We want a cordless tracked pool cleaner of our own. We make skimmers, filter housings and pool fittings on our own lines, and our dealers keep asking for a robot for private pools up to 3 m deep. It has to scrub and vacuum the floor, climb the walls and clean the waterline, in chlorinated or salt water and in full sun. Plan for 50,000 a year. It should cost us no more than about €160 to make, or the dealers can't sell it against the corded ones.

The rating plate will say 22.2 V, 46 W and IP68, with 2.5 hours on a charge at 0.2 m/s. It must charge from the 25.2 V, 2.5 A charger that we already sell, which has a keyed two-pin M12 plug. I want at least 200 litres a minute through the machine, and nothing over 200 microns coming back out. It should hold 3 litres of debris, or 1 kg of wet leaves, and the owner must be able to empty it from above without tools. Clearing a jammed pump shouldn't need a workshop either. To fit our carton it can be at most 430 mm long, 430 wide and 260 high. Keep it under 8.5 kg dry. One person lifts it out of the pool by one hand while it's still full of water, so give four fingers at least 100 mm of width. It has to sink by itself, but only just, or it won't climb.

You have our moulding shop, toolroom, machining, presswork and assembly, plus the usual outside suppliers: die casters, extruders, rubber and foam firms, thermoformers, fabricators, platers, board assemblers, and makers of motors and battery packs. We'll pay for tooling where the volume earns it back.

The designer's answer:

## What the brief comes down to

- **Energy:** 46 W × 2.5 h = 115 Wh.
- **Pressure:** 3 m of water is 30 kPa on everything dry.
- **Lift:** 7.25 kg of robot and about 7.5 kg of trapped water give 145 N on the handle, taken as 150 N.
- **Climbing:** tracks grip only as hard as something presses them on the wall. Weight under water must therefore be small; it is about 0.1 kg.

Below, x runs across, y rearward from the front axle, and z up from the floor.

## Layout: one pump to clean and to climb

Water enters through a slot behind the brush, rises through a flap into a basket, passes its mesh, and leaves upward through an axial propeller. The jet's reaction presses the tracks down.

| Choice | Taken | Alternative | Why it loses |
|---|---|---|---|
| Pressing on the wall | the pump's own jet | a separate thruster | a second 38 W makes 84 W, or 210 Wh: 24 cells instead of 12 |
| Running gear | a track on each side, driven at the front | four wheels, front pair driven | only the front wheels' share of a 6 N thrust would grip |
| Filter | ahead of the pump | behind it | leaves would meet a propeller with 1.2 mm of tip gap |
| Suction path | the hull is the chamber | a duct from basket to pump | another large moulding and its seals; the hull leaks a little instead |
| Brush drive | geared from the wheels | its own motor | another 0.36 kg gear motor, sealed shaft and motor output |
| Dry space | one box for motors, pack and boards | a pod for each | more covers, seals and wet cables |

The hull, brush drive and dry box are decided largely by the €160.

## Tracks and brush

At 0.2 m/s the front wheel turns at 28 rpm (67.75 mm to the middle of the belt). A motor on the wheel's own axis would carry the wheel on its 8 mm shaft, 22 mm beyond the outer bearing. A knock of 750 N then gives 750 × 22 / 50 mm³ = 330 MPa, which can bend stainless steel for good. So the wheels run on fixed stubs, and a 14-tooth pinion drives a 42-tooth gear on each front wheel.

| Axis | Needed | Available |
|---|---|---|
| Wheel speed | 28 rpm, so 85 at the motor | 90 rpm at 24 V, about 83 at the pack's 22.2 V |
| Track pull | about 1 N of weight and 2 N of drag on a wall, plus brush friction | 2.1 N m / 67.75 mm = 31 N a side |
| Gear teeth at peak | 4.5 N m / 31.5 mm = 143 N; about 34 MPa at the root, 8 mm wide in module 1.5 | acetal carries this briefly |
| Impeller | 0.103 N m, plus 0.016 for seals | 0.16 N m |

Each drive shaft passes two lip seals and a wet acetal bush in one stepped bore, reamed in one setting. The side frame slides onto the outside of the same boss, so the boss sets the gear mesh. The frame's screws have wide holes.

The TPU track is moulded 6.8 mm short on 870 mm. That stretch of 0.8 % gives about 30 N a run and saves a tensioner.

An idler turns each brush half the same way as its wheel. The fin tips move at 0.41 m/s, twice the travel speed, and sweep dirt back to the inlet. Foam rings at the outer ends stand 4 mm ahead of the tracks, so they reach a wall before the tracks do.

## Moving the water

The propeller's pitch is 11 mm × 360/62 = 64 mm. At 2,550 rpm in a 54 mm bore, less its 13.6 mm hub, it would pass 350 l/min without slip; I count on 230. The thrust is 3.8 kg/s × 1.7 m/s = 6.4 N.

About 85 % of the flow should come through the basket. A foam seal on the chassis' brim and a lap under the lid's seam limit the rest, which enters by air vents and by the gaps round cap, button and window.

The pump motor loses 6.5 W. Through 3.5 mm of plastic over the dome's area that alone costs about 30 K. It hangs instead under a 1.5 mm stainless plate with pumped water above it.

## Keeping 3 m of water out

The box has 3.5 mm walls and a 3 mm cord squeezed by 23 % under twelve screws. Water pressure pushes the cover onto it. The pack is 6S2P: 22.2 V × 5.5 Ah = 122 Wh. A single row of six cells holds half that. A one-way valve lets gas out if a cell fails.

Inside are the main board, a panel board and keyed leads to motors, pack, panel and socket. The cover's three leads lie in loops, so it lifts 80 mm before they are unplugged. No cable runs in the water.

A steel bar of 84 × 30 × 12 mm trims the weight. In the dry it displaces no water, so its full 0.23 kg counts. A bar 25 mm high would add 0.25 kg and leave 0.3 to 0.4 kg under water, too much for climbing.

## Lifting out and emptying

The grip is part of the shell, with a mouth 121 mm wide. It is open underneath for moulding, so six zigzag ribs stiffen it against twist, and a web runs past the mouth's corners. If the front two of six shell screws take the whole lift, each carries 75 N.

A latch frees the lid, which opens 88 degrees, and the basket comes out by its bail. Two fins on the basket's cover end 1 mm under the closed lid, so the flow can't lift it off the inlet. The outlet grille twists off by 30 degrees to expose the propeller. Nothing stops the pump then, so fingers can meet turning blades, as they can from under the duct when the lid is open. That need is missed: before release, taking the grille off or opening the lid must cut the pump off. Magnets in grille and lid could be read from the panel board without a cable in the water, but about 30 mm lie between, so magnets, sensors and switching distance have to be worked out and tried.

## Materials and processes at 50,000 a year

| Pieces | Material | Process and what it asks |
|---|---|---|
| Hull panels, chassis, bezel, bar, button | ASA, for sun | injection moulding; mostly 2.5 mm walls, draft, slides |
| Motor box, cover | PC-ABS | moulded; shaft bores cored small, then reamed |
| Battery clamp | PC-ABS V0 | moulded |
| Frames, wheels, impeller, bail | PP-GF30 | moulded; stiff and takes up little water |
| Gears, wheel and shaft bushes, hub discs, hinge blocks, brush plugs and support | acetal | moulded |
| Brush cores, duct | ABS | moulded |
| Tracks; brush skins, skirt | TPU; TPE | moulded; skins need four slides |
| Basket, its cover, flap bars | PP | moulded; basket over PET cloth |
| Port cap, button mat; flaps | silicone | pressed; die-cut |
| Light window | PC | moulded in a polished cavity |
| Climbing rings; brim seal, pad | foam | sawn; die-cut |
| Pump plate; gland | 316 stainless | stamped; sawn tube, welded in and reamed |
| Motor brackets, in the dry | DX51D | stamped |
| Ballast, in the dry | S235 | sawn, drilled, zinc plated |
| Boards | FR4 | surface mount |

Motors, pack, shaft seals, O-rings, the brushes' flanged bushes, socket, valve, connectors, switch, desiccant, pins, nuts, washers and screws are bought.

## Assembly and service

1. Fit seals, bushes, ballast, pack, drives and boards in the box. Close it, then leak-test it by drawing air out through the valve.
2. Fit impeller and duct.
3. Put the drain flap, skirt, brush support, box and button on the chassis, then the brim seal.
4. Lower on the shell with basket, deck, lid and scoop. Fit cap and grille.
5. Add brushes, frames, gears, wheels and tracks. Drive the shell screws from below.

A brush half comes out only after its track and frame. The pack needs the top and the box opened.

## Check against the brief

| Target | Verdict |
|---|---|
| 430 × 430 × 260 mm | met: 389 × 380 × 233 over the cap |
| 8.5 kg dry | 7.25 kg estimated; to be weighed |
| Just sinks | 0.05 to 0.15 kg estimated in fresh water; to be tested, trimmed by the ballast. Pool salt at 4 g/l takes off only about 0.02 kg. Sea water is 2.5 % denser and lifts the robot's 7.15 litres by 0.18 kg more, so it floats there: missed for pools filled from the sea, which need a bar about 21 mm high and longer screws |
| 22.2 V, 46 W, 2.5 h | voltage met; 122 Wh / 46 W = 2.65 h, but the draw is to be tested and an aged pack will fall short: cells above 2.75 Ah must be chosen, or you must tell us whether 2.5 h means a new pack |
| 0.2 m/s | not shown: at 18.7 V, a low pack, the motor's rated speed falls to about 90 × 18.7 / 24 = 70 rpm, or 0.17 m/s. A gear ratio below 51:1 has to be worked out, then tested under load |
| IP68, 3 m | to be tested |
| 200 l/min | 230 estimated, but at worst 0.85 × 230 = 196 once the hull's leaks are shut; to be tested in that state. An inlet, mesh or propeller with less loss has to be worked out, since more speed would draw over 46 W |
| 200 microns | mesh is 180; bypass past the basket isn't filtered, so missed for about 15 % of the flow. Two 5 mm air holes in the basket's cover pass coarser dirt too, as do gaps of up to 0.8 mm beside its barbs and 0.35 mm round the inlet's throat, which need closed pockets and a sealing lip. Before release the hull's vents and gaps must be changed to let air out but no unfiltered water in, and the cover's holes to shut once the air is out. How is still to be worked out: mesh over the holes won't do, since wet cloth of 180 microns holds air back up to 4 × 0.072 / 0.00018 = 1,600 Pa, or 160 mm of water, and only about 6 mm press on it. Venting has to be tested |
| 3 litres, 1 kg | volume met at about 3.5 litres; loaded lift to be tested |
| Emptying, clearing the pump | no tools needed, but missed until the pump cut-off is fitted; the lid also stops short of upright, so one hand must hold it open while the other lifts the basket |
| Walls and waterline | to be tested first: with 0.1 kg left under water, weight and drag against 6.4 N of thrust need a friction coefficient of (1 + 2) N / 6.4 N = 0.47, or 0.55 with 0.15 kg. The 25 mm high ballast would make it 0.94, too much to expect on wet tiles without suction at the skirt. If shutting the hull's leaks costs 15 % of the flow, the thrust falls to 0.85² × 6.4 = 4.6 N and the coefficient needed rises to 0.65, or 0.76 with 0.15 kg, so the walls must be tried with the leaks shut. Sinking in salt water and grip at the waterline, where each 0.1 litre of hull in the air adds 1 N, then have to be tested. If the tracks slip, more thrust or suction at the skirt must be worked out |
| Scrubbing and vacuuming the floor | fins press 0.4 mm on the floor; pick-up to be tested |
| Chlorinated or salt water, full sun | not shown: ASA suits the sun, but chlorine attacks acetal, and sun attacks acetal and PP; stabilised grades have to be chosen and tested by ageing |
| One-hand lift | width met at 121 mm; about 4 mm of bend at 150 N estimated, to be tested |
| Existing charger | 25.2 V and 2.5 A are within the keyed M12 socket's 30 V and 5 A; its key has still to be matched to your plug |
| 50,000 a year | the processes suit it; cycle times and number of moulds still to be worked out |
| €160 | not costed; shared drives, plain bushes, no tensioner and the hull as duct serve it |

Two more weak spots remain open. A fall onto one wheel can break its stub, which must be made stronger. At peak torque, and sooner as the TPU relaxes, the track's slack run loosens briefly, and only its 3.2 mm lugs keep it in step; its moulded length and the torque limit have to be worked out for that.

The model doesn't have the changes that are still to be worked out: it has the 51:1 gear motors, the present stubs and tracks, the open vents and gaps in the hull, the open holes in the basket's cover and the gaps at barbs and throat, and it lacks the pump cut-off.

design.py (build123d, millimetres) builds the pieces and their assembly, and ends with product, the parts list, where each made piece names the folder of its shop programs. Its other words: bodies: what moves as one, the first standing still; joins: how the copies of a body hold; joints: a tree, each at 0 in the pose drawn; after: joints that move first; holds_by: the pair that keeps a setting, or hand, or load; flexible: thin and springy; stops: copies that meet at the end of a range; couples: gears, screws, belts and cables; rolls: how it runs on the floor; cables: drawn only; order: each copy with the way it comes from, and how far; show: about six seconds of the product at work; comes_out: pulls right out; along: threaded on before the wire is fixed; bends: pressed aside as the other moves; limbs: a latch, tab or flap that bends as part of its piece; yearly: how many are made in a year; spec: the ratings, loads, sizes and flows of such a product; drives: what moves each axis; tools: tool points with their payload. Part 1 of 3:

FILE: design.py
"""Cordless tracked pool cleaner. x across, y rearward from the front axle, z up from the pool floor."""
from functools import cache
from itertools import cycle
from math import acos, atan, atan2, cos, degrees, hypot, pi, radians, sin, tan

from build123d import *


SUB, SIDES = Mode.SUBTRACT, (1, -1)
WALL = 2.5
HIGH, FAR = 260, 400  # beyond the product, for cutting bodies
DRAFT = tan(radians(0.7))

# Running gear
AXLE_Z, WHEELBASE = 74, 252
FRONT_R, REAR_R = 66, 46
FRONT, REAR = (0, AXLE_Z), (WHEELBASE, AXLE_Z - FRONT_R + REAR_R)
TRACK_IN, TRACK_OUT = 151, 190
BRUSH = (-37, 46)
PINION = (42.4, AXLE_Z)  # set wide of its mesh, since the track draws the wheel toward it by the play on the stub
SPAN, TILT = hypot(WHEELBASE, REAR[1] - FRONT[1]), atan2(REAR[1] - FRONT[1], WHEELBASE)

# Thread-forming screws: pilot, clearance and boss diameters
SMALL_PILOT, SMALL_CLEAR, SMALL_BOSS = 2.3, 3.2, 6.4
PILOT, CLEAR, BOSS = 2.8, 3.9, 7.6
LARGE_PILOT, LARGE_CLEAR, M3_CLEAR = 3.3, 4.5, 3.4

# Hull: half rings from the middle of the nose to the middle of the tail, as (x, y, z)
RING_FOOT = [(0, -64.5, 94), (60, -64.5, 94), (100, -64, 94), (125, -61, 100), (142, -52, 116), (148, -30, 133), (148.5, 15, 138), (148.5, 80, 128),
             (148.5, 140, 119), (148.5, 205, 109), (148, 240, 103), (143, 265, 99), (128, 284, 90), (96, 295, 80), (52, 299, 75), (0, 300, 75)]
RING_STEP = [(0, -60, 142), (60, -60, 142), (95, -59, 143), (117, -55, 145), (134, -45, 150), (143, -24, 156), (144.5, 17, 160), (144.5, 80, 151),
             (144.5, 140, 142), (144.5, 201, 133), (143, 231, 128), (136, 254, 124), (121, 272, 121), (92, 285, 120), (50, 292, 119), (0, 294, 119)]
RING_BROW = [(0, -45, 188), (60, -45, 188), (92, -42, 187), (114, -35, 186), (130, -23, 185), (138, -5, 184), (140, 20, 181), (140, 80, 172),
             (140, 140, 163), (140, 198, 154), (137, 222, 151), (129, 243, 148), (114, 261, 145), (88, 276, 143), (48, 285, 141), (0, 288, 141)]
RING_EDGE = [(0, -33, 215), (60, -32, 214), (90, -28, 211), (110, -21, 208), (125, -10, 205), (133, 6, 201), (135, 26, 198), (135, 80, 191),
             (135, 140, 182), (135, 195, 174), (132, 217, 171), (123, 235, 170), (107, 250, 169), (82, 264, 170), (45, 274, 174), (0, 277, 177)]
FLARE = [1, 1, 1, 0.9, 0.7, 0.3] + [0] * 10  # how hollow the nose is between step and brow
HULL_FLOOR, HULL_ROOF = 60, (233, -0.13)
BODY_HALF, ARCH_GAP = 149.5, 1
NOSE_HEM, TAIL_HEM = 94.5, 76  # lower edges of the shell
NOSE_LAND = -64.2  # a flat for the gate along the hem

# Crown: y, height in the middle, fall to the edge, fullness, height of the shoulder, x of the shoulder
CROWN_HALF, SHOULDER_RUN = 135, 9
CROWN = [(-50, 214, 16, 3.3, 0, 122), (-15, 216.5, 16, 3.3, 0, 122), (20, 217.5, 17, 3.3, 1, 120), (55, 217.5, 18, 3.4, 5, 117), (90, 216.5, 19, 3.4, 8, 114),
         (125, 214, 21, 3.4, 8.5, 112), (160, 210, 23.5, 3.2, 7, 109), (195, 203, 25, 2.8, 4, 106), (230, 193.5, 26, 2.4, 1, 103), (265, 181.5, 27, 2, 0, 102),
         (300, 167, 28, 2, 0, 102)]


def polar(r, angle, at=(0, 0)):
    return at[0] + r * cos(radians(angle)), at[1] + r * sin(radians(angle))


def both(points):
    """The points and their mirror images in x."""
    return [(s * p[0], *p[1:]) for p in points for s in SIDES]


def block(x0, x1, y0, y1, z0, z1):
    return Solid.make_box(abs(x1 - x0), abs(y1 - y0), abs(z1 - z0), Plane((min(x0, x1), min(y0, y1), min(z0, z1))))


def outline(points):
    """A closed wire through (x, y) or (x, y, corner radius)."""
    edges, corners = [], []
    for before, p, after in zip(points[-1:] + points[:-1], points, points[1:] + points[:1]):
        here = Vector(p[:2])
        if len(p) < 3 or not p[2]:
            corners.append((here, None, here))
            continue
        a, b = (Vector(before[:2]) - here).normalized(), (Vector(after[:2]) - here).normalized()
        half = acos(a.dot(b)) / 2
        corners.append((here + a * p[2] / tan(half), here + (a + b).normalized() * p[2] * (1 / sin(half) - 1), here + b * p[2] / tan(half)))
    for (start, middle, end), following in zip(corners, corners[1:] + corners[:1]):
        if middle:
            edges.append(Edge.make_three_point_arc(start, middle, end))
        if (following[0] - end).length > 1e-6:
            edges.append(Edge.make_line(end, following[0]))
    return Wire(edges)


def prism(wire, z0, z1, plane=Plane.XY):
    return Solid.extrude(Face(plane.offset(z0) * wire), plane.z_dir * (z1 - z0))


def disc(r, z0, z1, at=(0, 0)):
    return Solid.make_cylinder(r, z1 - z0, Plane((*at, z0)))


def turned(profile, at=(0, 0)):
    """A round body from its (r, z) outline."""
    return Pos(at) * Solid.revolve(Face(Plane.XZ * outline(profile)), 360, Axis.Z)


def post(at, root, tip, d):
    """A drafted boss, d across at its tip."""
    return turned([(0, root), (d / 2 + abs(tip - root) * DRAFT, root), (d / 2, tip), (0, tip)], at)


def cored(at, mouth, floor, d):
    """A drafted hole, d across at its mouth."""
    return post(at, mouth, floor, d - 2 * abs(mouth - floor) * DRAFT)


def rectangle(x0, x1, y0, y1, r=0, back=None):
    back = r if back is None else back
    return [(x0, y0, r), (x1, y0, r), (x1, y1, back), (x0, y1, back)]


def grown(points, by):
    """An anticlockwise outline moved outward."""
    out = []
    for before, p, after in zip(points[-1:] + points[:-1], points, points[1:] + points[:1]):
        here = Vector(p[:2])
        u, v = (here - Vector(before[:2])).normalized(), (Vector(after[:2]) - here).normalized()
        m, n = Vector(u.Y, -u.X), Vector(v.Y, -v.X)
        moved = here + (m + n) * (by / (1 + m.dot(n)))
        out.append((moved.X, moved.Y, max(p[2] + (by if u.cross(v).Z > 0 else -by), 0.3) if len(p) > 2 and p[2] else 0))
    return out


def tapered(points, *levels):
    """A body through one outline at levels of (z, growth)."""
    return Solid.make_loft([Pos(0, 0, z) * outline(grown(points, by)) for z, by in levels], True)


def drafted(points, root, tip, by=0):
    """A body with that outline at its tip, and wider at its root."""
    return tapered(points, (root, by + abs(tip - root) * DRAFT), (tip, by))


def rib(a, b, root, tip, thick=1.4):
    run = Vector(b) - Vector(a)
    return Pos(a) * Rot(0, 0, degrees(atan2(run.Y, run.X))) * drafted(rectangle(0, run.length, -thick / 2, thick / 2), root, tip)


def across(points, half=FAR):
    """A (y, z) outline drawn across the robot."""
    return prism(outline(points), -half, half, Plane.YZ)


def lengthwise(points, y0, y1):
    """An (x, z) outline drawn along the robot."""
    return prism(outline(points), -y1, -y0, Plane.XZ)


def facing(point, way):
    return Plane(point, z_dir=way).location


def stadium(front_r, rear_r):
    """The outline round both axles, in the side view."""
    rise, spread = degrees(TILT), degrees(acos((front_r - rear_r) / SPAN))
    a, b = polar(front_r, rise + spread, FRONT), polar(front_r, rise - spread, FRONT)
    c, d = polar(rear_r, rise - spread, REAR), polar(rear_r, rise + spread, REAR)
    return Wire([Edge.make_three_point_arc(a, polar(front_r, 180, FRONT), b), Edge.make_line(b, c),
                 Edge.make_three_point_arc(c, polar(rear_r, 0, REAR), d), Edge.make_line(d, a)])


def hull_ring(half):
    steps = [0, 60, 98, 126, 150, 176, 210, 268, 328, 388, 420, 446, 472, 504, 546, 596]
    right = Edge.make_spline(list(half), [(1, 0, 0), (-1, 0, 0)], parameters=steps, scale=False)
    return Wire([right, right.mirror(Plane.YZ)])


def hull_ribs(inset):
    """Each station's line from the hull's floor to its roof, set in by a wall."""
    for k, (rings, flare) in enumerate(zip(zip(RING_FOOT, RING_STEP, RING_BROW, RING_EDGE), FLARE)):
        foot, step, brow, edge = map(Vector, rings)
        along = Vector(RING_STEP[k + 1]) - Vector(RING_STEP[k - 1]) if 0 < k < len(FLARE) - 1 else Vector(-1 if k else 1, 0, 0)
        run, rise = brow - step, edge - brow
        knee = step + Vector(run.X, run.Y, 0) * (0.5 + 0.2 * flare) + Vector(0, 0, run.Z) * (0.5 - 0.36 * flare)
        line = [foot, *(step * (1 - t) ** 2 + knee * 2 * t * (1 - t) + brow * t * t for t in (0, 0.25, 0.5, 0.75, 1)), edge]
        normals = [Vector(along.X, along.Y, 0).cross(b - a).normalized() for a, b in zip(line, line[1:])]
        line = [p - (a + b) * (inset / (1 + a.dot(b))) for p, a, b in zip(line, normals[:1] + normals, normals + normals[-1:])]
        fall, rise = line[0] - line[1], line[-1] - line[-2]
        line[0] += fall * ((HULL_FLOOR - inset - line[0].Z) / fall.Z)
        line[-1] += rise * ((HULL_ROOF[0] + HULL_ROOF[1] * line[-1].Y - line[-1].Z) / (rise.Z - HULL_ROOF[1] * rise.Y))
        yield line


@cache
def hull(inset=0):
    """Nose, flanks and tail: a skirt, the hollow band with the handle, and the chamfer."""
    rings = [hull_ring(half) for half in zip(*hull_ribs(inset))]
    bands = [Shell.make_loft(rings[:2], True), Shell.make_loft(rings[1:6]), Shell.make_loft(rings[5:], True)]
    return Solid(Shell([Face(rings[0]), *(f for band in bands for f in band.faces()), Face(rings[-1])])).fix()


def crown_height(x, row):
    _, top, fall, fullness, step, at = row
    t = min(max((abs(x) - at + SHOULDER_RUN) / (2 * SHOULDER_RUN), 0), 1)
    return top - fall * (abs(x) / CROWN_HALF) ** fullness - step * t * t * (3 - 2 * t)


def crown(x, y):
    before, after = next((a, b) for a, b in zip(CROWN, CROWN[1:]) if b[0] >= y)
    share = (y - before[0]) / (after[0] - before[0])
    return crown_height(x, before) * (1 - share) + crown_height(x, after) * share


@cache
def sky(inset=0):
    """All that lies over the domed top with its two shoulders."""
    sections = []
    for k, row in enumerate(CROWN):
        before, after = CROWN[max(k - 1, 0)], CROWN[min(k + 1, len(CROWN) - 1)]
        half = []
        for x in (0, 25, 50, 72, *(row[5] + d for d in (-17, -9, -4.5, 0, 4.5, 9, 17)), 158):
            across = crown_height(x + 0.5, row) - crown_height(x - 0.5, row)
            along = (crown_height(x, after) - crown_height(x, before)) / (after[0] - before[0])
            shift = inset * hypot(1, across, along) / (1 + across ** 2)
            half.append((x + across * shift, row[0], crown_height(x, row) - shift))
        points = [(-x, y, z) for x, y, z in half[:0:-1]] + half
        stations = (0, 25, 50, 72, 94, 102, 106.5, 111, 115.5, 120, 128, 158)
        top = Edge.make_spline(points, parameters=[-s for s in stations[:0:-1]] + list(stations))
        corners = [points[-1], (points[-1][0], row[0], HIGH), (points[0][0], row[0], HIGH), points[0]]
        sections.append(Wire([top, *(Edge.make_line(a, b) for a, b in zip(corners, corners[1:]))]))
    return Solid.make_loft(sections)


@cache
def skin(inset=0):
    return hull(inset) - sky(inset)


def arch(inset=0, half=BODY_HALF):
    return prism(stadium(FRONT_R + ARCH_GAP - inset, REAR_R + ARCH_GAP - inset), -half, half, Plane.YZ)


# ---------------------------------------------------------------- shell, deck and lid
SEAT_Z, SEAT_SLOPE, SEAM = 186, -0.148, 0.2  # the ledge that deck and lid lie on
DECK_FRONT = [(0, -23), (61, -23), (88, -20), (104, -14.5), (113, -8), (121, 3)]
DECK_CORNER_R, DECK_LEAN = 13, 0.025
LID_SEAM_Y, LID_BULGE, LID_BULGE_HALF, LID_GAP = 136, 7, 50, 1.2
LID_FOOT = 143.8  # a flat for the gate under the rear edge
LAP, LAP_GAP, LAP_THICK = 2.6, 0.25, 1.8  # the deck runs on under the lid and shuts their seam against the pump's suction
HANDLE_HALF, HANDLE_SILL, HANDLE_LINTEL, HANDLE_BACK = 60.5, 150, 183.5, 4
HANDLE_WALL_Z, HANDLE_NOTCH_HALF, HANDLE_NOTCH_R = 203, 61.5, 10  # the grip's rear wall runs down into the shell in two round corners
HANDLE_RIBS, HANDLE_RIB_SLANT = (50, 30, 10, -10, -30, -50), 8  # zigzag ribs keep the open grip from twisting
HANDLE_WEB_HALF, HANDLE_WEB_Y = 84, -37.5  # a web behind the lip carries the lift past the mouth's corners
BROW_VENT_X, BROW_VENT_R = 80, 1.5  # lets the air out of the hollow brow on each side of the grip
SCOOP_HALF, SCOOP_ROOM = 60.7, 65.5
HANDLE_CHEEK = [(-44, 183.9), (-23, 183.9), (-22.8, HANDLE_WALL_Z), (-24, HANDLE_WALL_Z + 1), (-24, 213.3), (-30.8, 213.2), (-43.6, 187.6)]  # closes the grip's ends against the pump's suction
SCOOP_VENTS = [rectangle(y, y + 7, 206.5, 209) for y in (-15.5, -6)]
HATCH_HALF, HATCH_FRONT, HATCH_BACK, HATCH_R = 120.5, 8, 274, 52
PILLARS = both([(130.5, 8.5), (125.5, 158), (125.5, 218)])  # a driver passes behind the brush to the front pair
PILLAR_BOSS = 14
DECK_SCREWS = both([(80, -11), (126.5, 120)])
PAD_OVER, PAD_UNDER = 1, 4
CATCH_HALF, CATCH_Y, CATCH_Z = 18, 293.5, 131
OUTLET, OUTLET_R, BEZEL_R = (0, 71), 27, 44
CUP_Z, CUP_BORE = 209, OUTLET_R + 2.7
BAYONET_TURN, BAYONET_R, BAYONET_WIDE, BEZEL_FEET = 30, 33, 10, 37  # the bezel twists off, so that the impeller can be cleared from above
WINDOW, WINDOW_LONG, WINDOW_WIDE = (69, 32), 53, 20
BUTTON, BUTTON_D = (68, 67), 17
PORT, CAP_D, CAP_TAB = (-61, 34), 31, (22, 8)
LANYARD_HOLES, LANYARD_HOLE = [(-87, 30), (-87, 38)], 4.5
PORT_PAD_TAIL, PORT_PAD_R, RAISE = (-92, 31), (18.5, 13), 0.7
HINGE_X, HINGE_Y, HINGE_Z, LID_OPEN = 57, 112, 206, 88
HINGE_PIN, HINGE_PIN_LONG, HINGE_ARM, HINGE_SEAT = 4, 28, 18, 201
HINGE_RAILS, HINGE_ROWS = (HINGE_X - 15.2, HINGE_X + 15.2), (98, 128)
HINGE_SCREWS = both([(x, y) for y in HINGE_ROWS for x in HINGE_RAILS])
RIDGE = [(150, -0.3), (172, 1.4), (195, 1.9), (215, 1.6), (236, -0.4)]  # y and height of the crease on the lid
BAR_CENTRE, BAR_IN, BAR_OUT, BAR_HALF, BAR_NOTCH = (0, 5), 273.5, 284, 69, 58
BAR_TOP, BAR_LOW = 176, 162
BAR_SCREW_X, BAR_SCREW_Z, BAR_SEAT = 40, 167, 282.5
TONGUE_HALF, TONGUE_ROOT = 16, (287.7, 162)


def seat_z(y):
    return SEAT_Z + SEAT_SLOPE * y


def over_seat(lift=0):
    return across([(-FAR, seat_z(-FAR) + lift), (FAR, seat_z(FAR) + lift), (FAR, 2 * HIGH), (-FAR, 2 * HIGH)])


def oblong(at, long, wide):
    return rectangle(at[0] - long / 2, at[0] + long / 2, at[1] - wide / 2, at[1] + wide / 2, wide / 2)


def well(grow=0):
    """The room that deck and lid take out of the hull."""
    low, level, sunk = 120, 213, max(grow, 0)
    half = [(x * (1 + grow / 200), y - grow + (level - low) * DECK_LEAN, low) for x, y in DECK_FRONT]
    points = [(-x, y, z) for x, y, z in half[:0:-1]] + half
    corners = [points[-1], (points[-1][0], 40, low), (points[0][0], 40, low), points[0]]
    front = Wire([Edge.make_spline(points), *(Edge.make_line(a, b) for a, b in zip(corners, corners[1:]))])
    middle = Solid.extrude(Face(front), Vector(0, -DECK_LEAN, 1) * (HIGH - low)) & over_seat(-sunk)
    y = DECK_FRONT[-1][1] - grow
    flanks = across([(y - 4, HIGH), (y + 2, seat_z(y + 2) - sunk, DECK_CORNER_R + grow), (FAR, seat_z(FAR) - sunk), (FAR, HIGH)], 200)
    return middle + flanks


def ahead_of_lid(shift):
    y = LID_SEAM_Y + shift
    bulge = Edge.make_spline([(-LID_BULGE_HALF, y), (0, y + LID_BULGE), (LID_BULGE_HALF, y)], [(1, 0), (1, 0)])
    corners = [(LID_BULGE_HALF, y), (FAR, y), (FAR, -FAR), (-FAR, -FAR), (-FAR, y), (-LID_BULGE_HALF, y)]
    return prism(Wire([bulge, *(Edge.make_line(a, b) for a, b in zip(corners, corners[1:]))]), 0, 2 * HIGH)


def hems():
    return [block(-FAR, FAR, -FAR, 0, -HIGH, NOSE_HEM), block(-FAR, FAR, -FAR, FAR, -HIGH, TAIL_HEM)]


def handle_mouth():
    return lengthwise(rectangle(-HANDLE_HALF, HANDLE_HALF, HANDLE_SILL, HANDLE_LINTEL, 3, 1), -75, -38)


def scoop_room(y0=-27, y1=HATCH_FRONT + 1, low=175):
    room = lengthwise([(-SCOOP_ROOM, low), (SCOOP_ROOM, low), (SCOOP_ROOM - 0.5, HANDLE_WALL_Z), (0.5 - SCOOP_ROOM, HANDLE_WALL_Z)], y0, y1)
    behind_cheeks = across([(HANDLE_CHEEK[1][0], low), *HANDLE_CHEEK[1:3], (FAR, HANDLE_WALL_Z), (FAR, low)])
    return (room & behind_cheeks) + lengthwise(rectangle(-HANDLE_NOTCH_HALF, HANDLE_NOTCH_HALF, low, HANDLE_WALL_Z, 0, HANDLE_NOTCH_R), y0, y1)


def brow_vents():
    slot = lengthwise([(-BROW_VENT_R - 1.2, HANDLE_LINTEL), (BROW_VENT_R + 1.2, HANDLE_LINTEL), *((s * (BROW_VENT_R + 0.1), HANDLE_WALL_Z, BROW_VENT_R) for s in SIDES)], -27, 0)
    slot &= across([(-FAR, HANDLE_LINTEL), (-19.4, HANDLE_LINTEL), (-20.6, HANDLE_WALL_Z + 1), (-FAR, HANDLE_WALL_Z + 1)])
    return [Pos(s * BROW_VENT_X, 0) * slot for s in SIDES]


def make_shell():
    with BuildPart() as shell:
        add(skin() & block(-BODY_HALF, BODY_HALF, NOSE_LAND, FAR, 0, HIGH))
        add(arch())
        add([*hems(), well()], mode=SUB)
        add([skin(WALL) - well(WALL), arch(WALL, 200)], mode=SUB)
        add(prism(outline(rectangle(-HATCH_HALF, HATCH_HALF, HATCH_FRONT, HATCH_BACK, 6, HATCH_R)), 135, HIGH) & over_seat(-2 * WALL), mode=SUB)
        add([handle_mouth(), scoop_room(), *brow_vents()], mode=SUB)
        grip = across([(-44.3, 186.5), (-24, HANDLE_WALL_Z + 1), (-24, 214.5), (-32.2, 213.6)])
        add([rib((x + s * HANDLE_RIB_SLANT, -45), (x - s * HANDLE_RIB_SLANT, -23), 216, 184) & grip for x, s in zip(HANDLE_RIBS, cycle(SIDES))])
        add(rib((-HANDLE_WEB_HALF, HANDLE_WEB_Y), (HANDLE_WEB_HALF, HANDLE_WEB_Y), 212, HANDLE_LINTEL + 0.5) & skin(WALL / 2))
        add([rib((x, -46), (x, -22), 216, 183) & across(HANDLE_CHEEK) for x in (s * (SCOOP_HALF + 1.5) for s in SIDES)])
        add(Compound([post(p, seat_z(p[1]) + 9, seat_z(p[1]) - PILLAR_BOSS, BOSS) for p in PILLARS]) - well(WALL / 2))
        add([cored(p, seat_z(p[1]) - PILLAR_BOSS, seat_z(p[1]) - WALL, PILOT) for p in PILLARS], mode=SUB)
        for p in DECK_SCREWS:
            add([post(p, seat_z(p[1]) - 1.3, seat_z(p[1]) + PAD_OVER, BOSS), post(p, seat_z(p[1]) - 1.3, seat_z(p[1]) - PAD_UNDER, BOSS)])
        add([disc(CLEAR / 2, 150, 195, p) for p in DECK_SCREWS], mode=SUB)
        add(across([(288, CATCH_Z + 7), (289.4, CATCH_Z - 0.2), (CATCH_Y, CATCH_Z), (CATCH_Y, CATCH_Z + 1.5), (288.6, CATCH_Z + 7)], CATCH_HALF))
    return shell.part


def port_pad():
    run = Vector(PORT_PAD_TAIL) - Vector(PORT)
    way, spread = degrees(atan2(run.Y, run.X)), degrees(acos((PORT_PAD_R[0] - PORT_PAD_R[1]) / run.length))
    head = [polar(PORT_PAD_R[0], way + a, PORT) for a in (spread, 180, -spread)]
    tail = [polar(PORT_PAD_R[1], way + a, PORT_PAD_TAIL) for a in (-spread, 0, spread)]
    return Wire([Edge.make_three_point_arc(*head), Edge.make_line(head[2], tail[0]), Edge.make_three_point_arc(*tail), Edge.make_line(tail[2], head[0])])


def under_crown(*solids):
    """What of these stays below the middle of the top wall."""
    return Compound(list(solids)) - sky(WALL / 2)


def hinge_ribs():
    """They spread the hinges' load into the deck, shut in the pins, and stop the arms"""
    (inner, outer), (front, rear), edge = HINGE_RAILS, HINGE_ROWS, LID_SEAM_Y - 1.3
    yield rib((-inner, rear), (inner, rear), 220, HINGE_SEAT + 2)
    for s in SIDES:
        yield from (rib((s * x, front), (s * x, edge), 220, HINGE_SEAT + 0.2) for x in HINGE_RAILS)
        yield from (rib((s * x, y), (s * 100, y), 220, HINGE_SEAT + 1) for x, y in ((inner, front), (outer, rear)))
        yield rib((s * inner, edge - 1.6), (s * (HINGE_X + 5), edge - 1.6), 220, HINGE_Z + 2.75, 3)


def lap():
    """The step along the deck's rear edge that the lid shuts on; the hinge arms pass through it."""
    ledge = (skin(WALL + LAP_GAP) & ahead_of_lid(LAP)) + (skin(WALL / 2) & ahead_of_lid(-LID_GAP / 2))
    arms = [block(x - HINGE_GAP / 2, x + HINGE_GAP / 2, 0, FAR, 0, HIGH) for x in (HINGE_X, -HINGE_X)]
    return (ledge - ahead_of_lid(-LAP) - skin(WALL + LAP_GAP + LAP_THICK) - arms) & over_seat(0.5)


def bayonet_stops(turn):
    """Each lug of the bezel clicks over a bead and meets a stop, toward which the swirl of the jet turns it"""
    half, under = BAYONET_WIDE / 2, CUP_Z - WALL
    stop = rib((CUP_BORE + 0.3, half + 1), (BAYONET_R + 3, half + 1), CUP_Z - 1, under - 2.5, 1.8)
    bead = facing((0, -half - 1.3, under + 1.6), (1, 0, 0)) * disc(2, CUP_BORE + 0.3, BAYONET_R + 1) & block(0, FAR, -FAR, FAR, 0, under + 1)
    return [Pos(OUTLET) * Rot(0, 0, turn) * shape for shape in (stop, bead)]


def make_deck():
    with BuildPart() as deck:
        add(skin() & ahead_of_lid(-LID_GAP / 2))
        raised = [prism(port_pad(), 200, HIGH), prism(outline(oblong(WINDOW, WINDOW_LONG + 3, WINDOW_WIDE + 3)), 200, HIGH), disc(BUTTON_D / 2 + 2, 200, HIGH, BUTTON)]
        add(Compound(raised) - sky(-RAISE))
        add(turned([(0, 212), (BEZEL_R + 6, 212), (BEZEL_R + 6, 215), (BEZEL_R + 2.6, 217.4, 4), (BEZEL_R + 1.4, 219), (0, 219)], OUTLET))
        add(skin(WALL), mode=SUB)
        add(well(-SEAM), mode=Mode.INTERSECT)
        add(post(OUTLET, 215.8, CUP_Z - WALL, 2 * BEZEL_R + 5))  # the cup under the bezel
        add([post(OUTLET, 222, CUP_Z, 2 * BEZEL_R + 0.4), disc(CUP_BORE, 200, HIGH, OUTLET)], mode=SUB)
        add([lap(), *bayonet_stops(0), *bayonet_stops(180)])
        add(under_crown(*(post(p, 220, seat_z(p[1]) + PAD_OVER, BOSS) for p in DECK_SCREWS), *(post(p, 220, HINGE_SEAT, SMALL_BOSS) for p in HINGE_SCREWS)))
        first, *others = hinge_ribs()
        add(under_crown(first.fuse(*others)))
        add([cored(p, seat_z(p[1]) + PAD_OVER, crown(*p) - 3, PILOT) for p in DECK_SCREWS] + [cored(p, HINGE_SEAT, round(crown(*p) - 2, 1), SMALL_PILOT) for p in HINGE_SCREWS], mode=SUB)
        with BuildSketch(Plane.XY.offset(200)):
            with Locations((0, HANDLE_BACK - 20)):
                RectangleRounded(2 * HANDLE_HALF, 40, 2)
            with Locations(WINDOW):
                SlotOverall(WINDOW_LONG + 0.8, WINDOW_WIDE + 0.8)
            with Locations(BUTTON):
                Circle(BUTTON_D / 2 + 0.5)
            with Locations(PORT):
                Circle(CAP_D / 2 + 0.5)
                RectangleRounded(CAP_TAB[0] + 0.5, CAP_TAB[1] + 1, 3, align=(Align.MAX, Align.CENTER))
            with Locations(*LANYARD_HOLES):
                Rectangle(LANYARD_HOLE, LANYARD_HOLE)
            with Locations(OUTLET):
                Rectangle(2 * BAYONET_R + 1, BAYONET_WIDE + 1, rotation=-BAYONET_TURN)
        extrude(amount=30, mode=SUB)
    return deck.part


ARM = [(-4.2, 4, 3), (-3.6, -33, 5), (15, -33, 22), (32.3, -15, 22), (32.8, 8), (24.7, 8), (24.5, -11, 16), (11, -25.4, 14), (3.5, -25.4, 0.6), (3.2, 4, 3)]


ARM_WEB = [(-9, 8), (-9, -3.8), (0.1, -3.8), (0.6, -28.4, 3), (12.3, -28.4, 17), (27.4, -12.2, 19), (27.8, 8)]
ARM_RIB_PITCH, ARM_TAIL = 6.9, (205, 196)


def at_hinge(points):
    return across([(HINGE_Y + p[0], HINGE_Z + p[1], *p[2:]) for p in points])


def hinge_arm(s):
    return rib((s * HINGE_X, 100), (s * HINGE_X, 150), HINGE_Z + 8, HINGE_Z - 34, HINGE_ARM - 1)


def crease(drop=0):
    return Solid.make_loft([Plane.XZ.offset(-y) * Pos(0, crown(0, y) + high - drop) * outline([(-8, -3.6), (8, -3.6), (0, 0.3, 3)]) for y, high in RIDGE])


def make_lid():
    with BuildPart() as lid:
        add(skin() & over_seat())
        add(crease())
        add([skin(WALL), ahead_of_lid(LID_GAP / 2), block(-FAR, FAR, 0, FAR, 0, LID_FOOT)], mode=SUB)
        add(crease(WALL + 0.8), mode=SUB)
        for s in SIDES:  # swan-neck hinge arms: a web on three ribs that run on under the lid
            middle = s * HINGE_X
            pockets = [rib((x, 100), (x, 150), HINGE_Z - 35, HINGE_Z + 9, 2.8) - at_hinge(ARM_WEB) for x in (middle + d * ARM_RIB_PITCH / 2 for d in SIDES)]
            add(under_crown((at_hinge(ARM) & hinge_arm(s)) - pockets))
            add(under_crown(*(rib((x, HINGE_Y + 30), (x, ARM_TAIL[0]), 216, ARM_TAIL[1], 1.2) for x in (middle + k * ARM_RIB_PITCH for k in (-1, 0, 1)))))
        add([axis * post((0, 0), 275.9, BAR_SEAT, SMALL_BOSS) for axis in bar_axes()])
        add([facing((0, HINGE_Y, HINGE_Z), (1, 0, 0)) * disc(HINGE_PIN / 2 + 0.12, -70, 70), *bar_pilots()], mode=SUB)
    return lid.part


def bar_axes():
    return [facing((s * BAR_SCREW_X, 0, BAR_SCREW_Z), (0, 1, 0)) for s in SIDES]


def bar_pilots():
    return [axis * cored((0, 0), BAR_SEAT + 0.5, BAR_SEAT - 11, SMALL_PILOT) for axis in bar_axes()]


def bar_wedge(inset):
    """The bar's top and ends, drafted rearward."""
    ends = [Plane.XZ.offset(-y) * outline(rectangle(-BAR_HALF + by, BAR_HALF - by, 100, BAR_TOP - by, 0, 3 - inset * 0.8)) for y, by in ((265, inset), (305, inset + 0.8))]
    return Solid.make_loft(ends, True)


TONGUE = [(286.5, 164), (288.9, 164), (297.2, CATCH_Z), (302.3, 118), (300, 118), (296.4, CATCH_Z - 6), (CATCH_Y - 1.7, CATCH_Z - 1.6), (CATCH_Y - 1.7, CATCH_Z - 0.6), (295, CATCH_Z - 0.6)]


def make_rear_bar():
    with BuildPart() as bar:
        with BuildSketch(Plane.XY.offset(BAR_LOW)):
            with Locations(BAR_CENTRE):
                Circle(BAR_OUT)
                Circle(BAR_IN + 2, mode=SUB)
            add(Face(Wire.make_circle(BAR_IN + 3)).cut(Face(Wire.make_circle(BAR_IN))).moved(Pos(BAR_CENTRE)) & Face.make_rect(2 * BAR_NOTCH, 2 * FAR))
        extrude(amount=BAR_TOP - BAR_LOW + 1)
        add(bar_wedge(0), mode=Mode.INTERSECT)
        add([bar_wedge(WALL) & disc(BAR_OUT - WALL, 0, HIGH, BAR_CENTRE), disc(BAR_IN + 4.5, 0, BAR_TOP - 3, BAR_CENTRE)], mode=SUB)
        for axis in bar_axes():
            add([axis * post((0, 0), 285, BAR_SEAT, SMALL_BOSS), axis * post((0, 0), 285, BAR_SEAT + 4.3, SMALL_BOSS)])
            add(axis * disc(SMALL_CLEAR / 2, 270, 320), mode=SUB)
        add(across(TONGUE, TONGUE_HALF))  # the latch
    return bar.part


HINGE_GAP, HINGE_CHEEK, HINGE_PLATE, HINGE_GRIP = HINGE_ARM + 0.6, 4.7, 3, 0.08


def make_hinge_block():
    half, screws = HINGE_GAP / 2 + HINGE_CHEEK, [(x - HINGE_X, y - HINGE_Y) for x, y in HINGE_SCREWS if x > 0]
    top = HINGE_SEAT - HINGE_Z
    with BuildPart() as fork:
        with BuildSketch(Plane.XY.offset(top - HINGE_PLATE)):
            with Locations((0, sum(HINGE_ROWS) / 2 - HINGE_Y)):
                RectangleRounded(40, 40, 4)
            with Locations((0, -7)):
                RectangleRounded(HINGE_GAP + 0.2, 40, 2, align=(Align.CENTER, Align.MIN), mode=SUB)
        extrude(amount=HINGE_PLATE)
        for s in SIDES:
            cheek = rib((s * (half - HINGE_CHEEK / 2), -14), (s * (half - HINGE_CHEEK / 2), 14), top - HINGE_PLATE, 5, HINGE_CHEEK - 0.3)
            add(cheek & across([(-10, top - HINGE_PLATE), (10, top - HINGE_PLATE), (9.9, top), (3.5, 3.6, 4), (-3.5, 3.6, 4), (-9.9, top)]))
        with Locations(*screws):
            Hole(SMALL_CLEAR / 2)
        Cylinder((HINGE_PIN - HINGE_GRIP) / 2, 2 * HINGE_PIN_LONG, rotation=(0, 90, 0), mode=SUB)
    return fork.part


SCOOP_FLOOR = [(-43, 152.6, 20), (-4.5, 173, 34)]
SCOOP_WALL, SCOOP_EAR = 2.4, seat_z(DECK_SCREWS[0][1]) - PAD_UNDER
SCOOP_NOSE = [(-50.7, 150.2), (-49.4, 153), (-48.7, 155), (-46.4, 163), (-44.5, 172), (-42.7, SCOOP_EAR)]  # close behind the shell's nose


def scoop_side(by):
    """All that lies above the scoop's floor, lowered by a wall."""
    return grown([(-80, 144), *SCOOP_FLOOR, (HANDLE_BACK + 4.25, 233), (-80, 233)], by)


def make_scoop():
    plan = rectangle(-SCOOP_HALF, SCOOP_HALF, -100, 100)
    top = 217
    with BuildPart() as scoop:
        add(across(scoop_side(SCOOP_WALL)))
        add(tapered(plan, (140, 2.2), (SCOOP_EAR, 2.8), (top, 2.4)), mode=Mode.INTERSECT)
        add(across(scoop_side(0)) & tapered(plan, (140, -0.3), (HIGH, 0.9)), mode=SUB)
        add(across([(SCOOP_NOSE[0][0], 140), *SCOOP_NOSE, (-22.6, SCOOP_EAR), (-22.2, top), (-22.2, HIGH), (-FAR, HIGH), (-FAR, 140)]), mode=SUB)
        add([sky(WALL + 0.2), *(prism(outline(vent), -FAR, FAR, Plane.YZ) for vent in SCOOP_VENTS)], mode=SUB)
        for x, y in DECK_SCREWS[:2]:  # ears
            inner = x / abs(x) * (SCOOP_HALF + 1.5)
            with BuildSketch(Plane.XY.offset(SCOOP_EAR - WALL)):
                with Locations((x, y)):
                    Circle(6)
                with Locations(((x + inner) / 2, y)):
                    Rectangle(abs(x - inner), 12)
                with Locations((x, y)):
                    Circle(CLEAR / 2, mode=SUB)
            extrude(amount=WALL)
    return scoop.part


BEZEL_RIBS, GRILLE_RING, GRILLE_PITCH, GRILLE_VANES, GRILLE_SWEEP = 56, 18, 9, 12, 27
GRILLE_LOW, GRILLE_TOP, GRILLE_BAR, BEZEL_FOOT = 213, 218, 1.2, 203
LUG_ROOF = 218.4
BEZEL = [(BEZEL_R - 0.1, 213), (BEZEL_R - 0.2, 220, 1), (33, 222.2, 6), (OUTLET_R + 0.1, 220.4, 4), (OUTLET_R - 0.1, GRILLE_LOW), (OUTLET_R + 0.1, BEZEL_FOOT),
         (OUTLET_R + 2.2, BEZEL_FOOT), (OUTLET_R + 2.5, 218.6, 1.5), (33, 219.6), (BEZEL_R - 2.4, 217.9), (BEZEL_R - 2.2, 213)]


def vane(z, thick):
    line = Edge.make_three_point_arc(polar(GRILLE_RING, 0), polar(23.6, -GRILLE_SWEEP * 0.36), polar(OUTLET_R + 0.9, -GRILLE_SWEEP))
    left, right = ([line @ t + (line % t).cross(Vector(0, 0, s * thick / 2)) for t in (0, 0.5, 1)] for s in SIDES)
    return Pos(0, 0, z) * Wire([Edge.make_three_point_arc(*left), Edge.make_line(left[2], right[2]), Edge.make_three_point_arc(*right[::-1]), Edge.make_line(right[0], left[0])])


def lug_room(s):
    """Open to the side over each lug, up to a flat roof that the deck's collar hides"""
    inner, roof = OUTLET_R + 1.2, LUG_ROOF
    ends = [Plane.YZ.offset(s * x) * outline(rectangle(-w, w, BEZEL_FOOT, z)) for x, w, z in ((inner, BAYONET_WIDE / 2 + 0.3, roof), (inner + 60, BAYONET_WIDE / 2 + 1.5, roof + 1))]
    return Solid.make_loft(ends, True)


def make_bezel():
    root = GRILLE_BAR / 2 + (GRILLE_TOP - GRILLE_LOW) * 2.5 * DRAFT
    with BuildPart() as bezel:
        add(turned(BEZEL))
        with PolarLocations(0, BEZEL_RIBS):
            add(Solid.make_loft([Plane.YZ.offset(r) * outline([(-w, z - 0.6), (w, z - 0.6), (w * 0.3, z + 0.7), (-w * 0.3, z + 0.7)]) for r, z, w in ((33.6, 221.9, 1.4), (42.4, 220.2, 1.8))], True))
        add(turned([(GRILLE_RING - root, GRILLE_LOW), (GRILLE_RING + root, GRILLE_LOW), (GRILLE_RING + GRILLE_BAR / 2, GRILLE_TOP), (GRILLE_RING - GRILLE_BAR / 2, GRILLE_TOP)]))
        with PolarLocations(0, GRILLE_VANES):
            add(Solid.make_loft([vane(GRILLE_LOW, 2 * root), vane(GRILLE_TOP, GRILLE_BAR)], True))
        add(rib((0, -GRILLE_RING), (0, GRILLE_RING), GRILLE_LOW, GRILLE_TOP, GRILLE_BAR))
        for y in (-GRILLE_PITCH, 0, GRILLE_PITCH):
            x = (GRILLE_RING ** 2 - y * y) ** 0.5
            add(rib((-x, y), (x, y), GRILLE_LOW, GRILLE_TOP, GRILLE_BAR))
        with PolarLocations(0, 4, 45):  # feet stand in the deck's cup, and two lugs with a ramp draw them down on it
            add(rib((BEZEL_FEET - 3, 0), (BEZEL_FEET + 2, 0), 219.8, CUP_Z, 1.5))
        half, under = BAYONET_WIDE / 2, CUP_Z - WALL
        add([rib((s * (OUTLET_R + 1.5), 0), (s * (BEZEL_R - 2.2), 0), 219.7, GRILLE_LOW + 4, BAYONET_WIDE) - lug_room(s) for s in SIDES])
        add([lug_room(s) - disc(BEZEL_FEET, 0, HIGH) for s in SIDES], mode=SUB)
        lug = [(-half, BEZEL_FOOT + 0.8), (half, BEZEL_FOOT + 0.8), (half, under - 0.8), (half - 4, under), (-half, under)]
        with PolarLocations(0, 2):
            add(prism(outline(lug), OUTLET_R + 1, BAYONET_R, Plane.YZ))
    return bezel.part


CAP_SEAT, CAP_TOP, CAP_KNOB, CAP_STEM, CAP_HIGH, PORT_BORE = 214, 217.4, 19.5, 10, 15.5, 24


def make_port_cap():
    top, plug = CAP_TOP - CAP_SEAT, PORT_BORE / 2
    with BuildPart() as cap:
        add(turned([(0, top + CAP_HIGH), (0, 0), (plug - 2.5, 0), (plug - 2.5, -9), (plug - 0.7, -9), (plug - 0.1, -7.5), (plug + 0.4, -6.5), (plug - 0.1, -5.5), (plug - 0.1, -4.5),
                    (plug + 0.4, -3.5), (plug - 0.1, -2.5), (plug - 0.1, 0), (CAP_D / 2, 0), (CAP_D / 2, top, 1), (CAP_STEM / 2, top + 0.6, 2.5), (CAP_STEM / 2, top + CAP_HIGH - 6, 2),
                    (CAP_KNOB / 2, top + CAP_HIGH - 4, 1.5), (CAP_KNOB / 2, top + CAP_HIGH, 0.8)]))
        with BuildSketch():
            with Locations((2 - CAP_D / 2, 0)):
                RectangleRounded(CAP_TAB[0] + 2 - CAP_D / 2, CAP_TAB[1], 2.6, align=(Align.MAX, Align.CENTER))
        extrude(amount=top - 1.2)
        with Locations((0, 0, top + 4.5)):  # for a lanyard
            Cylinder(1.4, 2 * CAP_STEM, rotation=(90, 0, 0), mode=SUB)
    return cap.part


# ---------------------------------------------------------------- tracks, wheels, gears and brush
# These are drawn about the line from the front axle (origin) to the rear axle (+x), with z outward from the track's inner edge.
TRACK_WIDE, BAND, TREAD, TRACK_RIBS = TRACK_OUT - TRACK_IN, 3.5, 4.5, 90
LUG_WIDE, LUG_HIGH, FRONT_TEETH, REAR_TEETH = 26, 3.2, 44, 31
TRACK_SHORT = 1.7  # drawn as moulded, so far into each wheel
RIM_BORE, SPOKES, SPOKE_TOP, WEB = {FRONT_R: 52, REAR_R: 33}, 10, 35.5, 29
HUB_TOP, DISC_R, AXLE_R, HUB_R = 33.7, 17.5, 10, 13
COLLAR = 2  # on the front wheel it keeps the track from wandering outward
GATE_FLAT = 0.1  # on the flange, under the track
PLATE_OUT = BODY_HALF - TRACK_IN
PLATE_IN, FLANGE_IN = PLATE_OUT - WALL, PLATE_OUT - 10
MODULE, WHEEL_TEETH, PINION_TEETH, SHIFT, BACKLASH = 1.5, 42, 14, 0.3, 0.25
GEAR_IN, GEAR_OUT, IDLER_TO_BRUSH = 2.5, 10.5, 21.8
JOURNAL, BUSH_OD, BUSH_LONG, BUSH_SEAT = 14, 16, 12, 1.3  # flanged plain bush 14 x 16 x 12
STUB_R, STUB_STEP, STUB_TIP, STUB_FILLET, IDLER_R = 8, 19, 32, 1.5, 5
FRAME_SCREWS, FRAME_HOLE = [(28, 34), (12, 92), (136, 63), (232, 32), (232, 80)], 4.5  # wide, since the frame is located by the motor box
GUIDE_OUT, GUIDE_HOLLOW, GUIDE_RIB = 26, 3, 1.7
GUIDE_SLOT, GUIDE_BARS = rectangle(72, 198, -7.5, 7.5, 7.5), (106, 126, 146, 166)
GUIDE_WINDOW = [(101, 17.5, 5), (183, 17.5, 22), (198, 37.5, 6), (73, 48.5, 4)]
DRIVE_SHAFT, DRIVE_FLATS, PINION_FOOT, SHAFT_TIP = 8, 6, 150.5, 161.2
GLAND_D, GLAND_END = 28, 147.5  # the boss of the motor box that holds a drive shaft's seals and bush


def on_side(point):
    """A (y, z) place of the robot in the coordinates of the running gear."""
    y, z = point[0] - FRONT[0], point[1] - FRONT[1]
    return y * cos(TILT) + z * sin(TILT), z * cos(TILT) - y * sin(TILT)


def side(s, at=(0, 0), z=0, turn=0):
    return Plane((s * TRACK_IN, *FRONT), (0, cos(TILT), sin(TILT)), (s, 0, 0)).location * Pos(at[0], s * at[1], z) * Rot(0, 0, s * turn)


def bearing_of(a, b):
    return degrees(atan2(b[1] - a[1], b[0] - a[0]))


GEAR_CENTRES = MODULE * (WHEEL_TEETH + PINION_TEETH) / 2
PINION_AT, BRUSH_AT, REAR_AT = on_side(PINION), on_side(BRUSH), (SPAN, 0)
IDLER_AT = polar(GEAR_CENTRES, bearing_of((0, 0), BRUSH_AT) - degrees(acos((GEAR_CENTRES ** 2 + hypot(*BRUSH_AT) ** 2 - IDLER_TO_BRUSH ** 2) / (2 * GEAR_CENTRES * hypot(*BRUSH_AT)))))


def meshed(driver, turn, teeth, at):
    """The turn at which a pinion's teeth lie in the gaps of its driver."""
    line = bearing_of(driver, at)
    return line + 180 + 180 / PINION_TEETH - (turn - line) * teeth / PINION_TEETH


PINION_TURN, IDLER_TURN = (meshed((0, 0), 0, WHEEL_TEETH, p) for p in (PINION_AT, IDLER_AT))
BRUSH_TURN = meshed(IDLER_AT, IDLER_TURN, PINION_TEETH, BRUSH_AT) + 360 / PINION_TEETH


def loop(out, short=0):
    """The path round both wheels, moved outward, and drawn in at each end."""
    spread = degrees(acos((FRONT_R - REAR_R) / (SPAN - 2 * short)))
    front = [polar(FRONT_R + out, a, (short, 0)) for a in (spread, 180, -spread)]
    rear = [polar(REAR_R + out, a, (SPAN - short, 0)) for a in (-spread, 0, spread)]
    return Wire([Edge.make_three_point_arc(*front), Edge.make_line(front[2], rear[0]), Edge.make_three_point_arc(*rear), Edge.make_line(rear[2], front[0])])

def track_places():
    """One place to a pitch along the middle of the band, with y outward."""
    span = SPAN - 2 * TRACK_SHORT
    spread, front, rear = acos((FRONT_R - REAR_R) / span), FRONT_R + BAND / 2, REAR_R + BAND / 2
    runs = rear * spread, span * sin(spread), front * (pi - spread)
    for k in range(1 - TRACK_RIBS // 2, TRACK_RIBS // 2 + 1):
        along = abs(k) * 2 * sum(runs) / TRACK_RIBS
        if along < runs[0] + runs[1]:
            way, straight = min(along / rear, spread), max(along - runs[0], 0)
            x, y = span + rear * cos(way) - straight * sin(way), rear * sin(way) + straight * cos(way)
        else:
            way = spread + (along - runs[0] - runs[1]) / front
            x, y = front * cos(way), front * sin(way)
        s = -1 if k < 0 else 1
        yield Location((x + TRACK_SHORT, s * y), s * degrees(way) - 90)


def make_track():
    with BuildPart() as track:
        with BuildSketch():
            add(Face(loop(BAND, TRACK_SHORT), [loop(0, TRACK_SHORT)]))
            with Locations(*track_places()):
                Polygon((-2.6, 0.5), (2.6, 0.5), (0.8, BAND / 2 + TREAD), (-0.8, BAND / 2 + TREAD), align=None)
        extrude(amount=TRACK_WIDE)
        with BuildSketch():
            with Locations(*track_places()):
                Polygon((-1.3, -BAND / 2 - LUG_HIGH), (1.3, -BAND / 2 - LUG_HIGH), (2.9, -1), (-2.9, -1), align=None)
        extrude(amount=LUG_WIDE)
    return track.part


def sprocket(r, teeth, shrink, z):
    pitch, root, tip = 360 / teeth, r - LUG_HIGH - 0.3 - shrink, r - GATE_FLAT - shrink
    low, high = degrees((1.7 + shrink) / root), degrees((3 + shrink) / tip)
    return Pos(0, 0, z) * outline([polar(radius, k * pitch + a) for k in range(teeth) for radius, a in ((root, low), (tip, high), (tip, pitch - high), (root, pitch - low))])


def spoke(bore, by, root, tip):
    heel, toe = (2.2, 5.6) if bore > 40 else (2.6, 3.9)
    hub = turned([(0, 0), (DISC_R - 1, 0), (DISC_R - 1, HUB_TOP - 0.3), (DISC_R + 0.4, HUB_TOP - 0.3), (DISC_R + 0.6, TRACK_WIDE), (0, TRACK_WIDE)])
    return drafted([(15, -heel), (bore + 1, -toe), (bore + 1, toe), (15, heel)], root, tip, by) - hub


TEETH_TOP = {FRONT_R: LUG_WIDE + 0.5, REAR_R: LUG_WIDE - 1}


def wheel_body(r, teeth, collar=0):
    """A toothed rim, a waist and a flange on the hub."""
    bore, inside, top = RIM_BORE[r], r - LUG_HIGH - 3, TEETH_TOP[r] + collar
    with BuildPart() as wheel:
        add(Solid.make_loft([sprocket(r, teeth, 0.25, 0), sprocket(r, teeth, 0, TEETH_TOP[r])], True))
        if collar:
            add(disc(r - 0.6, TEETH_TOP[r], top))
        add(turned([(0, -1), (inside, -1), (inside - 0.3, top - 2.7), (bore, top - 2.7), (bore - 0.1, top + 1), (0, top + 1)]), mode=SUB)
        add(turned([(bore, top - 1), (bore + 3, top - 1), (bore + 3, SPOKE_TOP + 0.4), (r - 0.02, SPOKE_TOP + 0.8), (r - 0.05, TRACK_WIDE - 0.5), (r - 0.55, TRACK_WIDE),
                    (bore + 0.6, TRACK_WIDE), (bore + 0.1, TRACK_WIDE - 0.5), (bore - 0.15, WEB)]))
        add([turned([(bore + 3, top), (r + 1, top - 0.5), (r + 1, top + 1), (bore + 3, top + 1)]), block(-r, r, r - GATE_FLAT, 2 * r, top, HIGH)], mode=SUB)
        add(turned([(AXLE_R + 0.5, GEAR_IN), (HUB_R - 0.3, GEAR_IN), (HUB_R, HUB_TOP - 2.6), (DISC_R - 2.3, HUB_TOP - 2.6), (DISC_R - 2.2, WEB), (DISC_R + 0.1, WEB),
                    (DISC_R, HUB_TOP), (AXLE_R - 0.15, HUB_TOP), (AXLE_R + 0.15, GEAR_IN + 0.6)]))
    return wheel.part


def make_front_wheel():
    bore = RIM_BORE[FRONT_R]
    with BuildPart() as wheel:
        add(wheel_body(FRONT_R, FRONT_TEETH, COLLAR))
        add(turned([(DISC_R - 1, WEB), (bore + 1, WEB), (bore + 1, WEB + WALL), (DISC_R - 1, WEB + WALL)]))
        with PolarLocations(0, SPOKES, 4.5):
            add(spoke(bore, 0, WEB + 1, SPOKE_TOP))
            add(spoke(bore, -2, WEB - 1, SPOKE_TOP - WALL) & block(22, bore - 1, -9, 9, 0, HIGH), mode=SUB)
        with PolarLocations(0, 4):  # keys and stops for the gear
            add(rib((HUB_R - 1, 0), (HUB_R + 2, 0), HUB_TOP - 2, GEAR_IN, 2))
            add(rib((HUB_R + 1, 0), (21, 0), WEB + 1, GEAR_OUT, 1.6))
    return wheel.part


def make_rear_wheel():
    bore = RIM_BORE[REAR_R]
    with BuildPart() as wheel:
        add(wheel_body(REAR_R, REAR_TEETH))
        with PolarLocations(0, SPOKES, 22.5):
            add(spoke(bore, 0, WEB, SPOKE_TOP))
            add(spoke(bore, -1.9, WEB - 1, SPOKE_TOP - WALL) & block(20.5, bore - 1, -9, 9, 0, HIGH), mode=SUB)
    return wheel.part


def make_wheel_bushing():
    with BuildPart() as bushing:
        add(turned([(STUB_R + 0.3, PLATE_OUT + STUB_FILLET), (STUB_R + 0.3 + STUB_FILLET, PLATE_OUT), (16, PLATE_OUT), (16, PLATE_OUT + 1.5), (15.9, GEAR_IN - 0.3), (AXLE_R, GEAR_IN - 0.3), (AXLE_R - 0.3, HUB_TOP + 0.3, 0.5), (STUB_R, HUB_TOP + 0.3)]))
        add([drafted(rectangle(s * 14.5 - 2.5, s * 14.5 + 2.5, -1.7, 1.7), GEAR_IN, PLATE_OUT - 1) for s in SIDES], mode=SUB)
        add(block(-1.6, 1.6, 0, 12, STUB_TIP - 0.2, HIGH), mode=SUB)
    return bushing.part


def make_hub_disc():
    seat = HUB_TOP + 0.3
    with BuildPart() as cap:
        add(turned([(LARGE_CLEAR / 2, STUB_TIP), (STUB_R - 0.2, STUB_TIP), (STUB_R - 0.1, seat), (DISC_R, seat), (DISC_R, seat + 2), (DISC_R - 1.5, seat + 3, 1), (DISC_R - 3.5, seat + 3),
                    (DISC_R - 4, seat + 2.5), (4.5, seat + 2.5), (4.4, SPOKE_TOP), (LARGE_CLEAR / 2, SPOKE_TOP)]))
        add(block(-1.45, 1.45, 6, AXLE_R - 0.6, STUB_TIP, seat + 1))  # key
    return cap.part


def gear_outline(teeth, shift):
    """Involute teeth of 20 degrees, the first on +x."""
    pressure, r = radians(20), MODULE * teeth / 2
    base, tip, root = r * cos(pressure), r + MODULE * (1 + shift), r - MODULE * (1.25 - shift)
    start = max(base, root)

    def half(radius):
        roll = acos(base / radius)
        return degrees((pi / 2 + 2 * shift * tan(pressure) - BACKLASH / 2 / MODULE) / teeth + tan(pressure) - pressure - tan(roll) + roll)

    edges = []
    for a in (k * 360 / teeth for k in range(teeth)):
        up, down = ([polar(x, a + s * half(x)) for x in (start, 0.55 * start + 0.45 * tip, tip)] for s in (-1, 1))
        following = polar(start, a + 360 / teeth - half(start))
        edges += [Edge.make_three_point_arc(*up), Edge.make_line(up[2], down[2]), Edge.make_three_point_arc(*down[::-1]),
                  Edge.make_three_point_arc(down[0], polar(min(root, start - 0.15), a + 180 / teeth), following)]
    return Wire(edges)


def make_wheel_gear():
    middle = (GEAR_IN + GEAR_OUT) / 2
    with BuildPart() as gear:
        with BuildSketch(Plane.XY.offset(GEAR_IN)):
            add(Face(gear_outline(WHEEL_TEETH, -SHIFT)))
        extrude(amount=GEAR_OUT - GEAR_IN)
        add([turned([(16.8, z), (26.2, z), (26.1, middle + s * 1.3), (16.9, middle + s * 1.3)]) for s, z in ((1, GEAR_OUT + 0.01), (-1, GEAR_IN - 0.01))], mode=SUB)
        add(turned([(0, GEAR_IN), (HUB_R - 0.33, GEAR_IN), (HUB_R - 0.245, GEAR_OUT), (0, GEAR_OUT)]), mode=SUB)
        with PolarLocations(0, 4):
            add(rib((HUB_R - 1, 0), (HUB_R + 2.1, 0), GEAR_OUT + 1, GEAR_IN - 1, 2.1), mode=SUB)
    return gear.part


def pinion_blank(foot, floor):
    """Fourteen teeth on a journal that is hollow down to the floor for the screw."""
    with BuildPart() as blank:
        with BuildSketch(Plane.XY.offset(GEAR_IN)):
            add(Face(gear_outline(PINION_TEETH, SHIFT)))
        extrude(amount=GEAR_OUT - GEAR_IN)
        add(turned([(0, foot), (JOURNAL / 2 - 0.8, foot), (JOURNAL / 2 - 0.12 - (GEAR_IN - foot) * 0.009, foot + 0.8), (JOURNAL / 2 - 0.11, GEAR_IN), (0, GEAR_IN)]))
        add(turned([(0, floor), (4.25, floor), (4.25 + (GEAR_IN + 2.5 - floor) * 0.009, GEAR_IN + 2.5), (6, GEAR_IN + 2.5), (6.1, GEAR_OUT), (0, GEAR_OUT)]), mode=SUB)
    return blank.part


def keyed_bore(d, flat, mouth, floor):
    """For a flatted shaft: close at the floor, drafted toward the mouth."""
    sections = []
    for z, play in ((mouth, 0.01 + abs(floor - mouth) * 0.0095), (floor, 0.01)):
        r, x = d / 2 + play, flat - d / 2 + play
        ends = [(x, s * (r * r - x * x) ** 0.5, z) for s in SIDES]
        sections.append(Wire([Edge.make_three_point_arc(ends[0], (-r, 0, z), ends[1]), Edge.make_line(*ends[::-1])]))
    return Solid.make_loft(sections, True)


def make_pinion():
    """It is screwed against the shoulders of the shaft's two flats, and touches nothing else."""
    foot = PINION_FOOT - TRACK_IN
    with BuildPart() as pinion:
        with BuildSketch(Plane.XY.offset(GEAR_IN)):
            add(Face(gear_outline(PINION_TEETH, SHIFT)))
        extrude(amount=GEAR_OUT - GEAR_IN)
        add(post((0, 0), GEAR_IN, foot, JOURNAL - 1))
        add(turned([(6, GEAR_OUT), (7.3, GEAR_OUT), (7.2, GEAR_IN + 2.2), (6.1, GEAR_IN + 2.2)]), mode=SUB)
        flats = drafted(rectangle(-DRIVE_FLATS / 2, DRIVE_FLATS / 2, -DRIVE_SHAFT, DRIVE_SHAFT), foot, GEAR_OUT)
        add(post((0, 0), foot, GEAR_OUT, DRIVE_SHAFT + 0.02) & flats, mode=SUB)
    return pinion.part


def make_idler():
    with BuildPart() as idler:
        with BuildSketch(Plane.XY.offset(GEAR_IN)):
            add(Face(gear_outline(PINION_TEETH, SHIFT)))
        extrude(amount=GEAR_OUT - GEAR_IN)
        add(post((0, 0), GEAR_IN, GEAR_OUT, 2 * IDLER_R + 0.3), mode=SUB)
    return idler.part


BRUSH_R, FIN_ROWS, FIN_ROOT, FIN_TIP, SLEEVE_R, SLIT, SLIT_PITCH, SLIT_DEEP, SLIT_STEP = 46, 18, 2.4, 1.6, 26, 5, 27, 12, 3
SCRUB = 0.4  # the floor bends each fin back by so much
SKIN_IN, SKIN_OUT, RING_IN, RING_OUT, RING_R, RING_BORE = 3, 113.5, 115, 133.5, 41, 30
CORE_R, CORE_END, HEX, BRUSH_PIN, PLUG_LONG = 23, 140.8, 11.4, 8, 16.5
CORE_WEB, SKIN_GRIP, RING_GRIP = RING_IN + WALL, 0.5, 1  # the skin is stretched on by 2 % and the ring by 5 %


def hexagon(flats):
    return [polar(flats / 2 / cos(radians(30)), 60 * k) for k in range(6)]


def make_brush_gear():
    foot = CORE_WEB - TRACK_IN
    with BuildPart() as gear:
        add(pinion_blank(foot, foot + WALL))
        add(disc(10, foot - 1, CORE_END - TRACK_IN + 0.3) - drafted(hexagon(HEX), CORE_END - TRACK_IN + 1, foot - 1), mode=SUB)
        add(disc(CLEAR / 2, -HIGH, HIGH), mode=SUB)
    return gear.part


def core_tube(by=0):
    """The core's tube with the three keys that turn the skin."""
    keys = [Rot(0, 0, 120 * k) * rib((CORE_R - 1, 0), (CORE_R + 0.9 + by, 0), SKIN_OUT, SKIN_IN, 2) for k in range(3)]
    return turned([(0, SKIN_IN), (CORE_R - 0.1 + by, SKIN_IN), (CORE_R + 1.1 + by, SKIN_OUT), (0, SKIN_OUT)]).fuse(*keys)
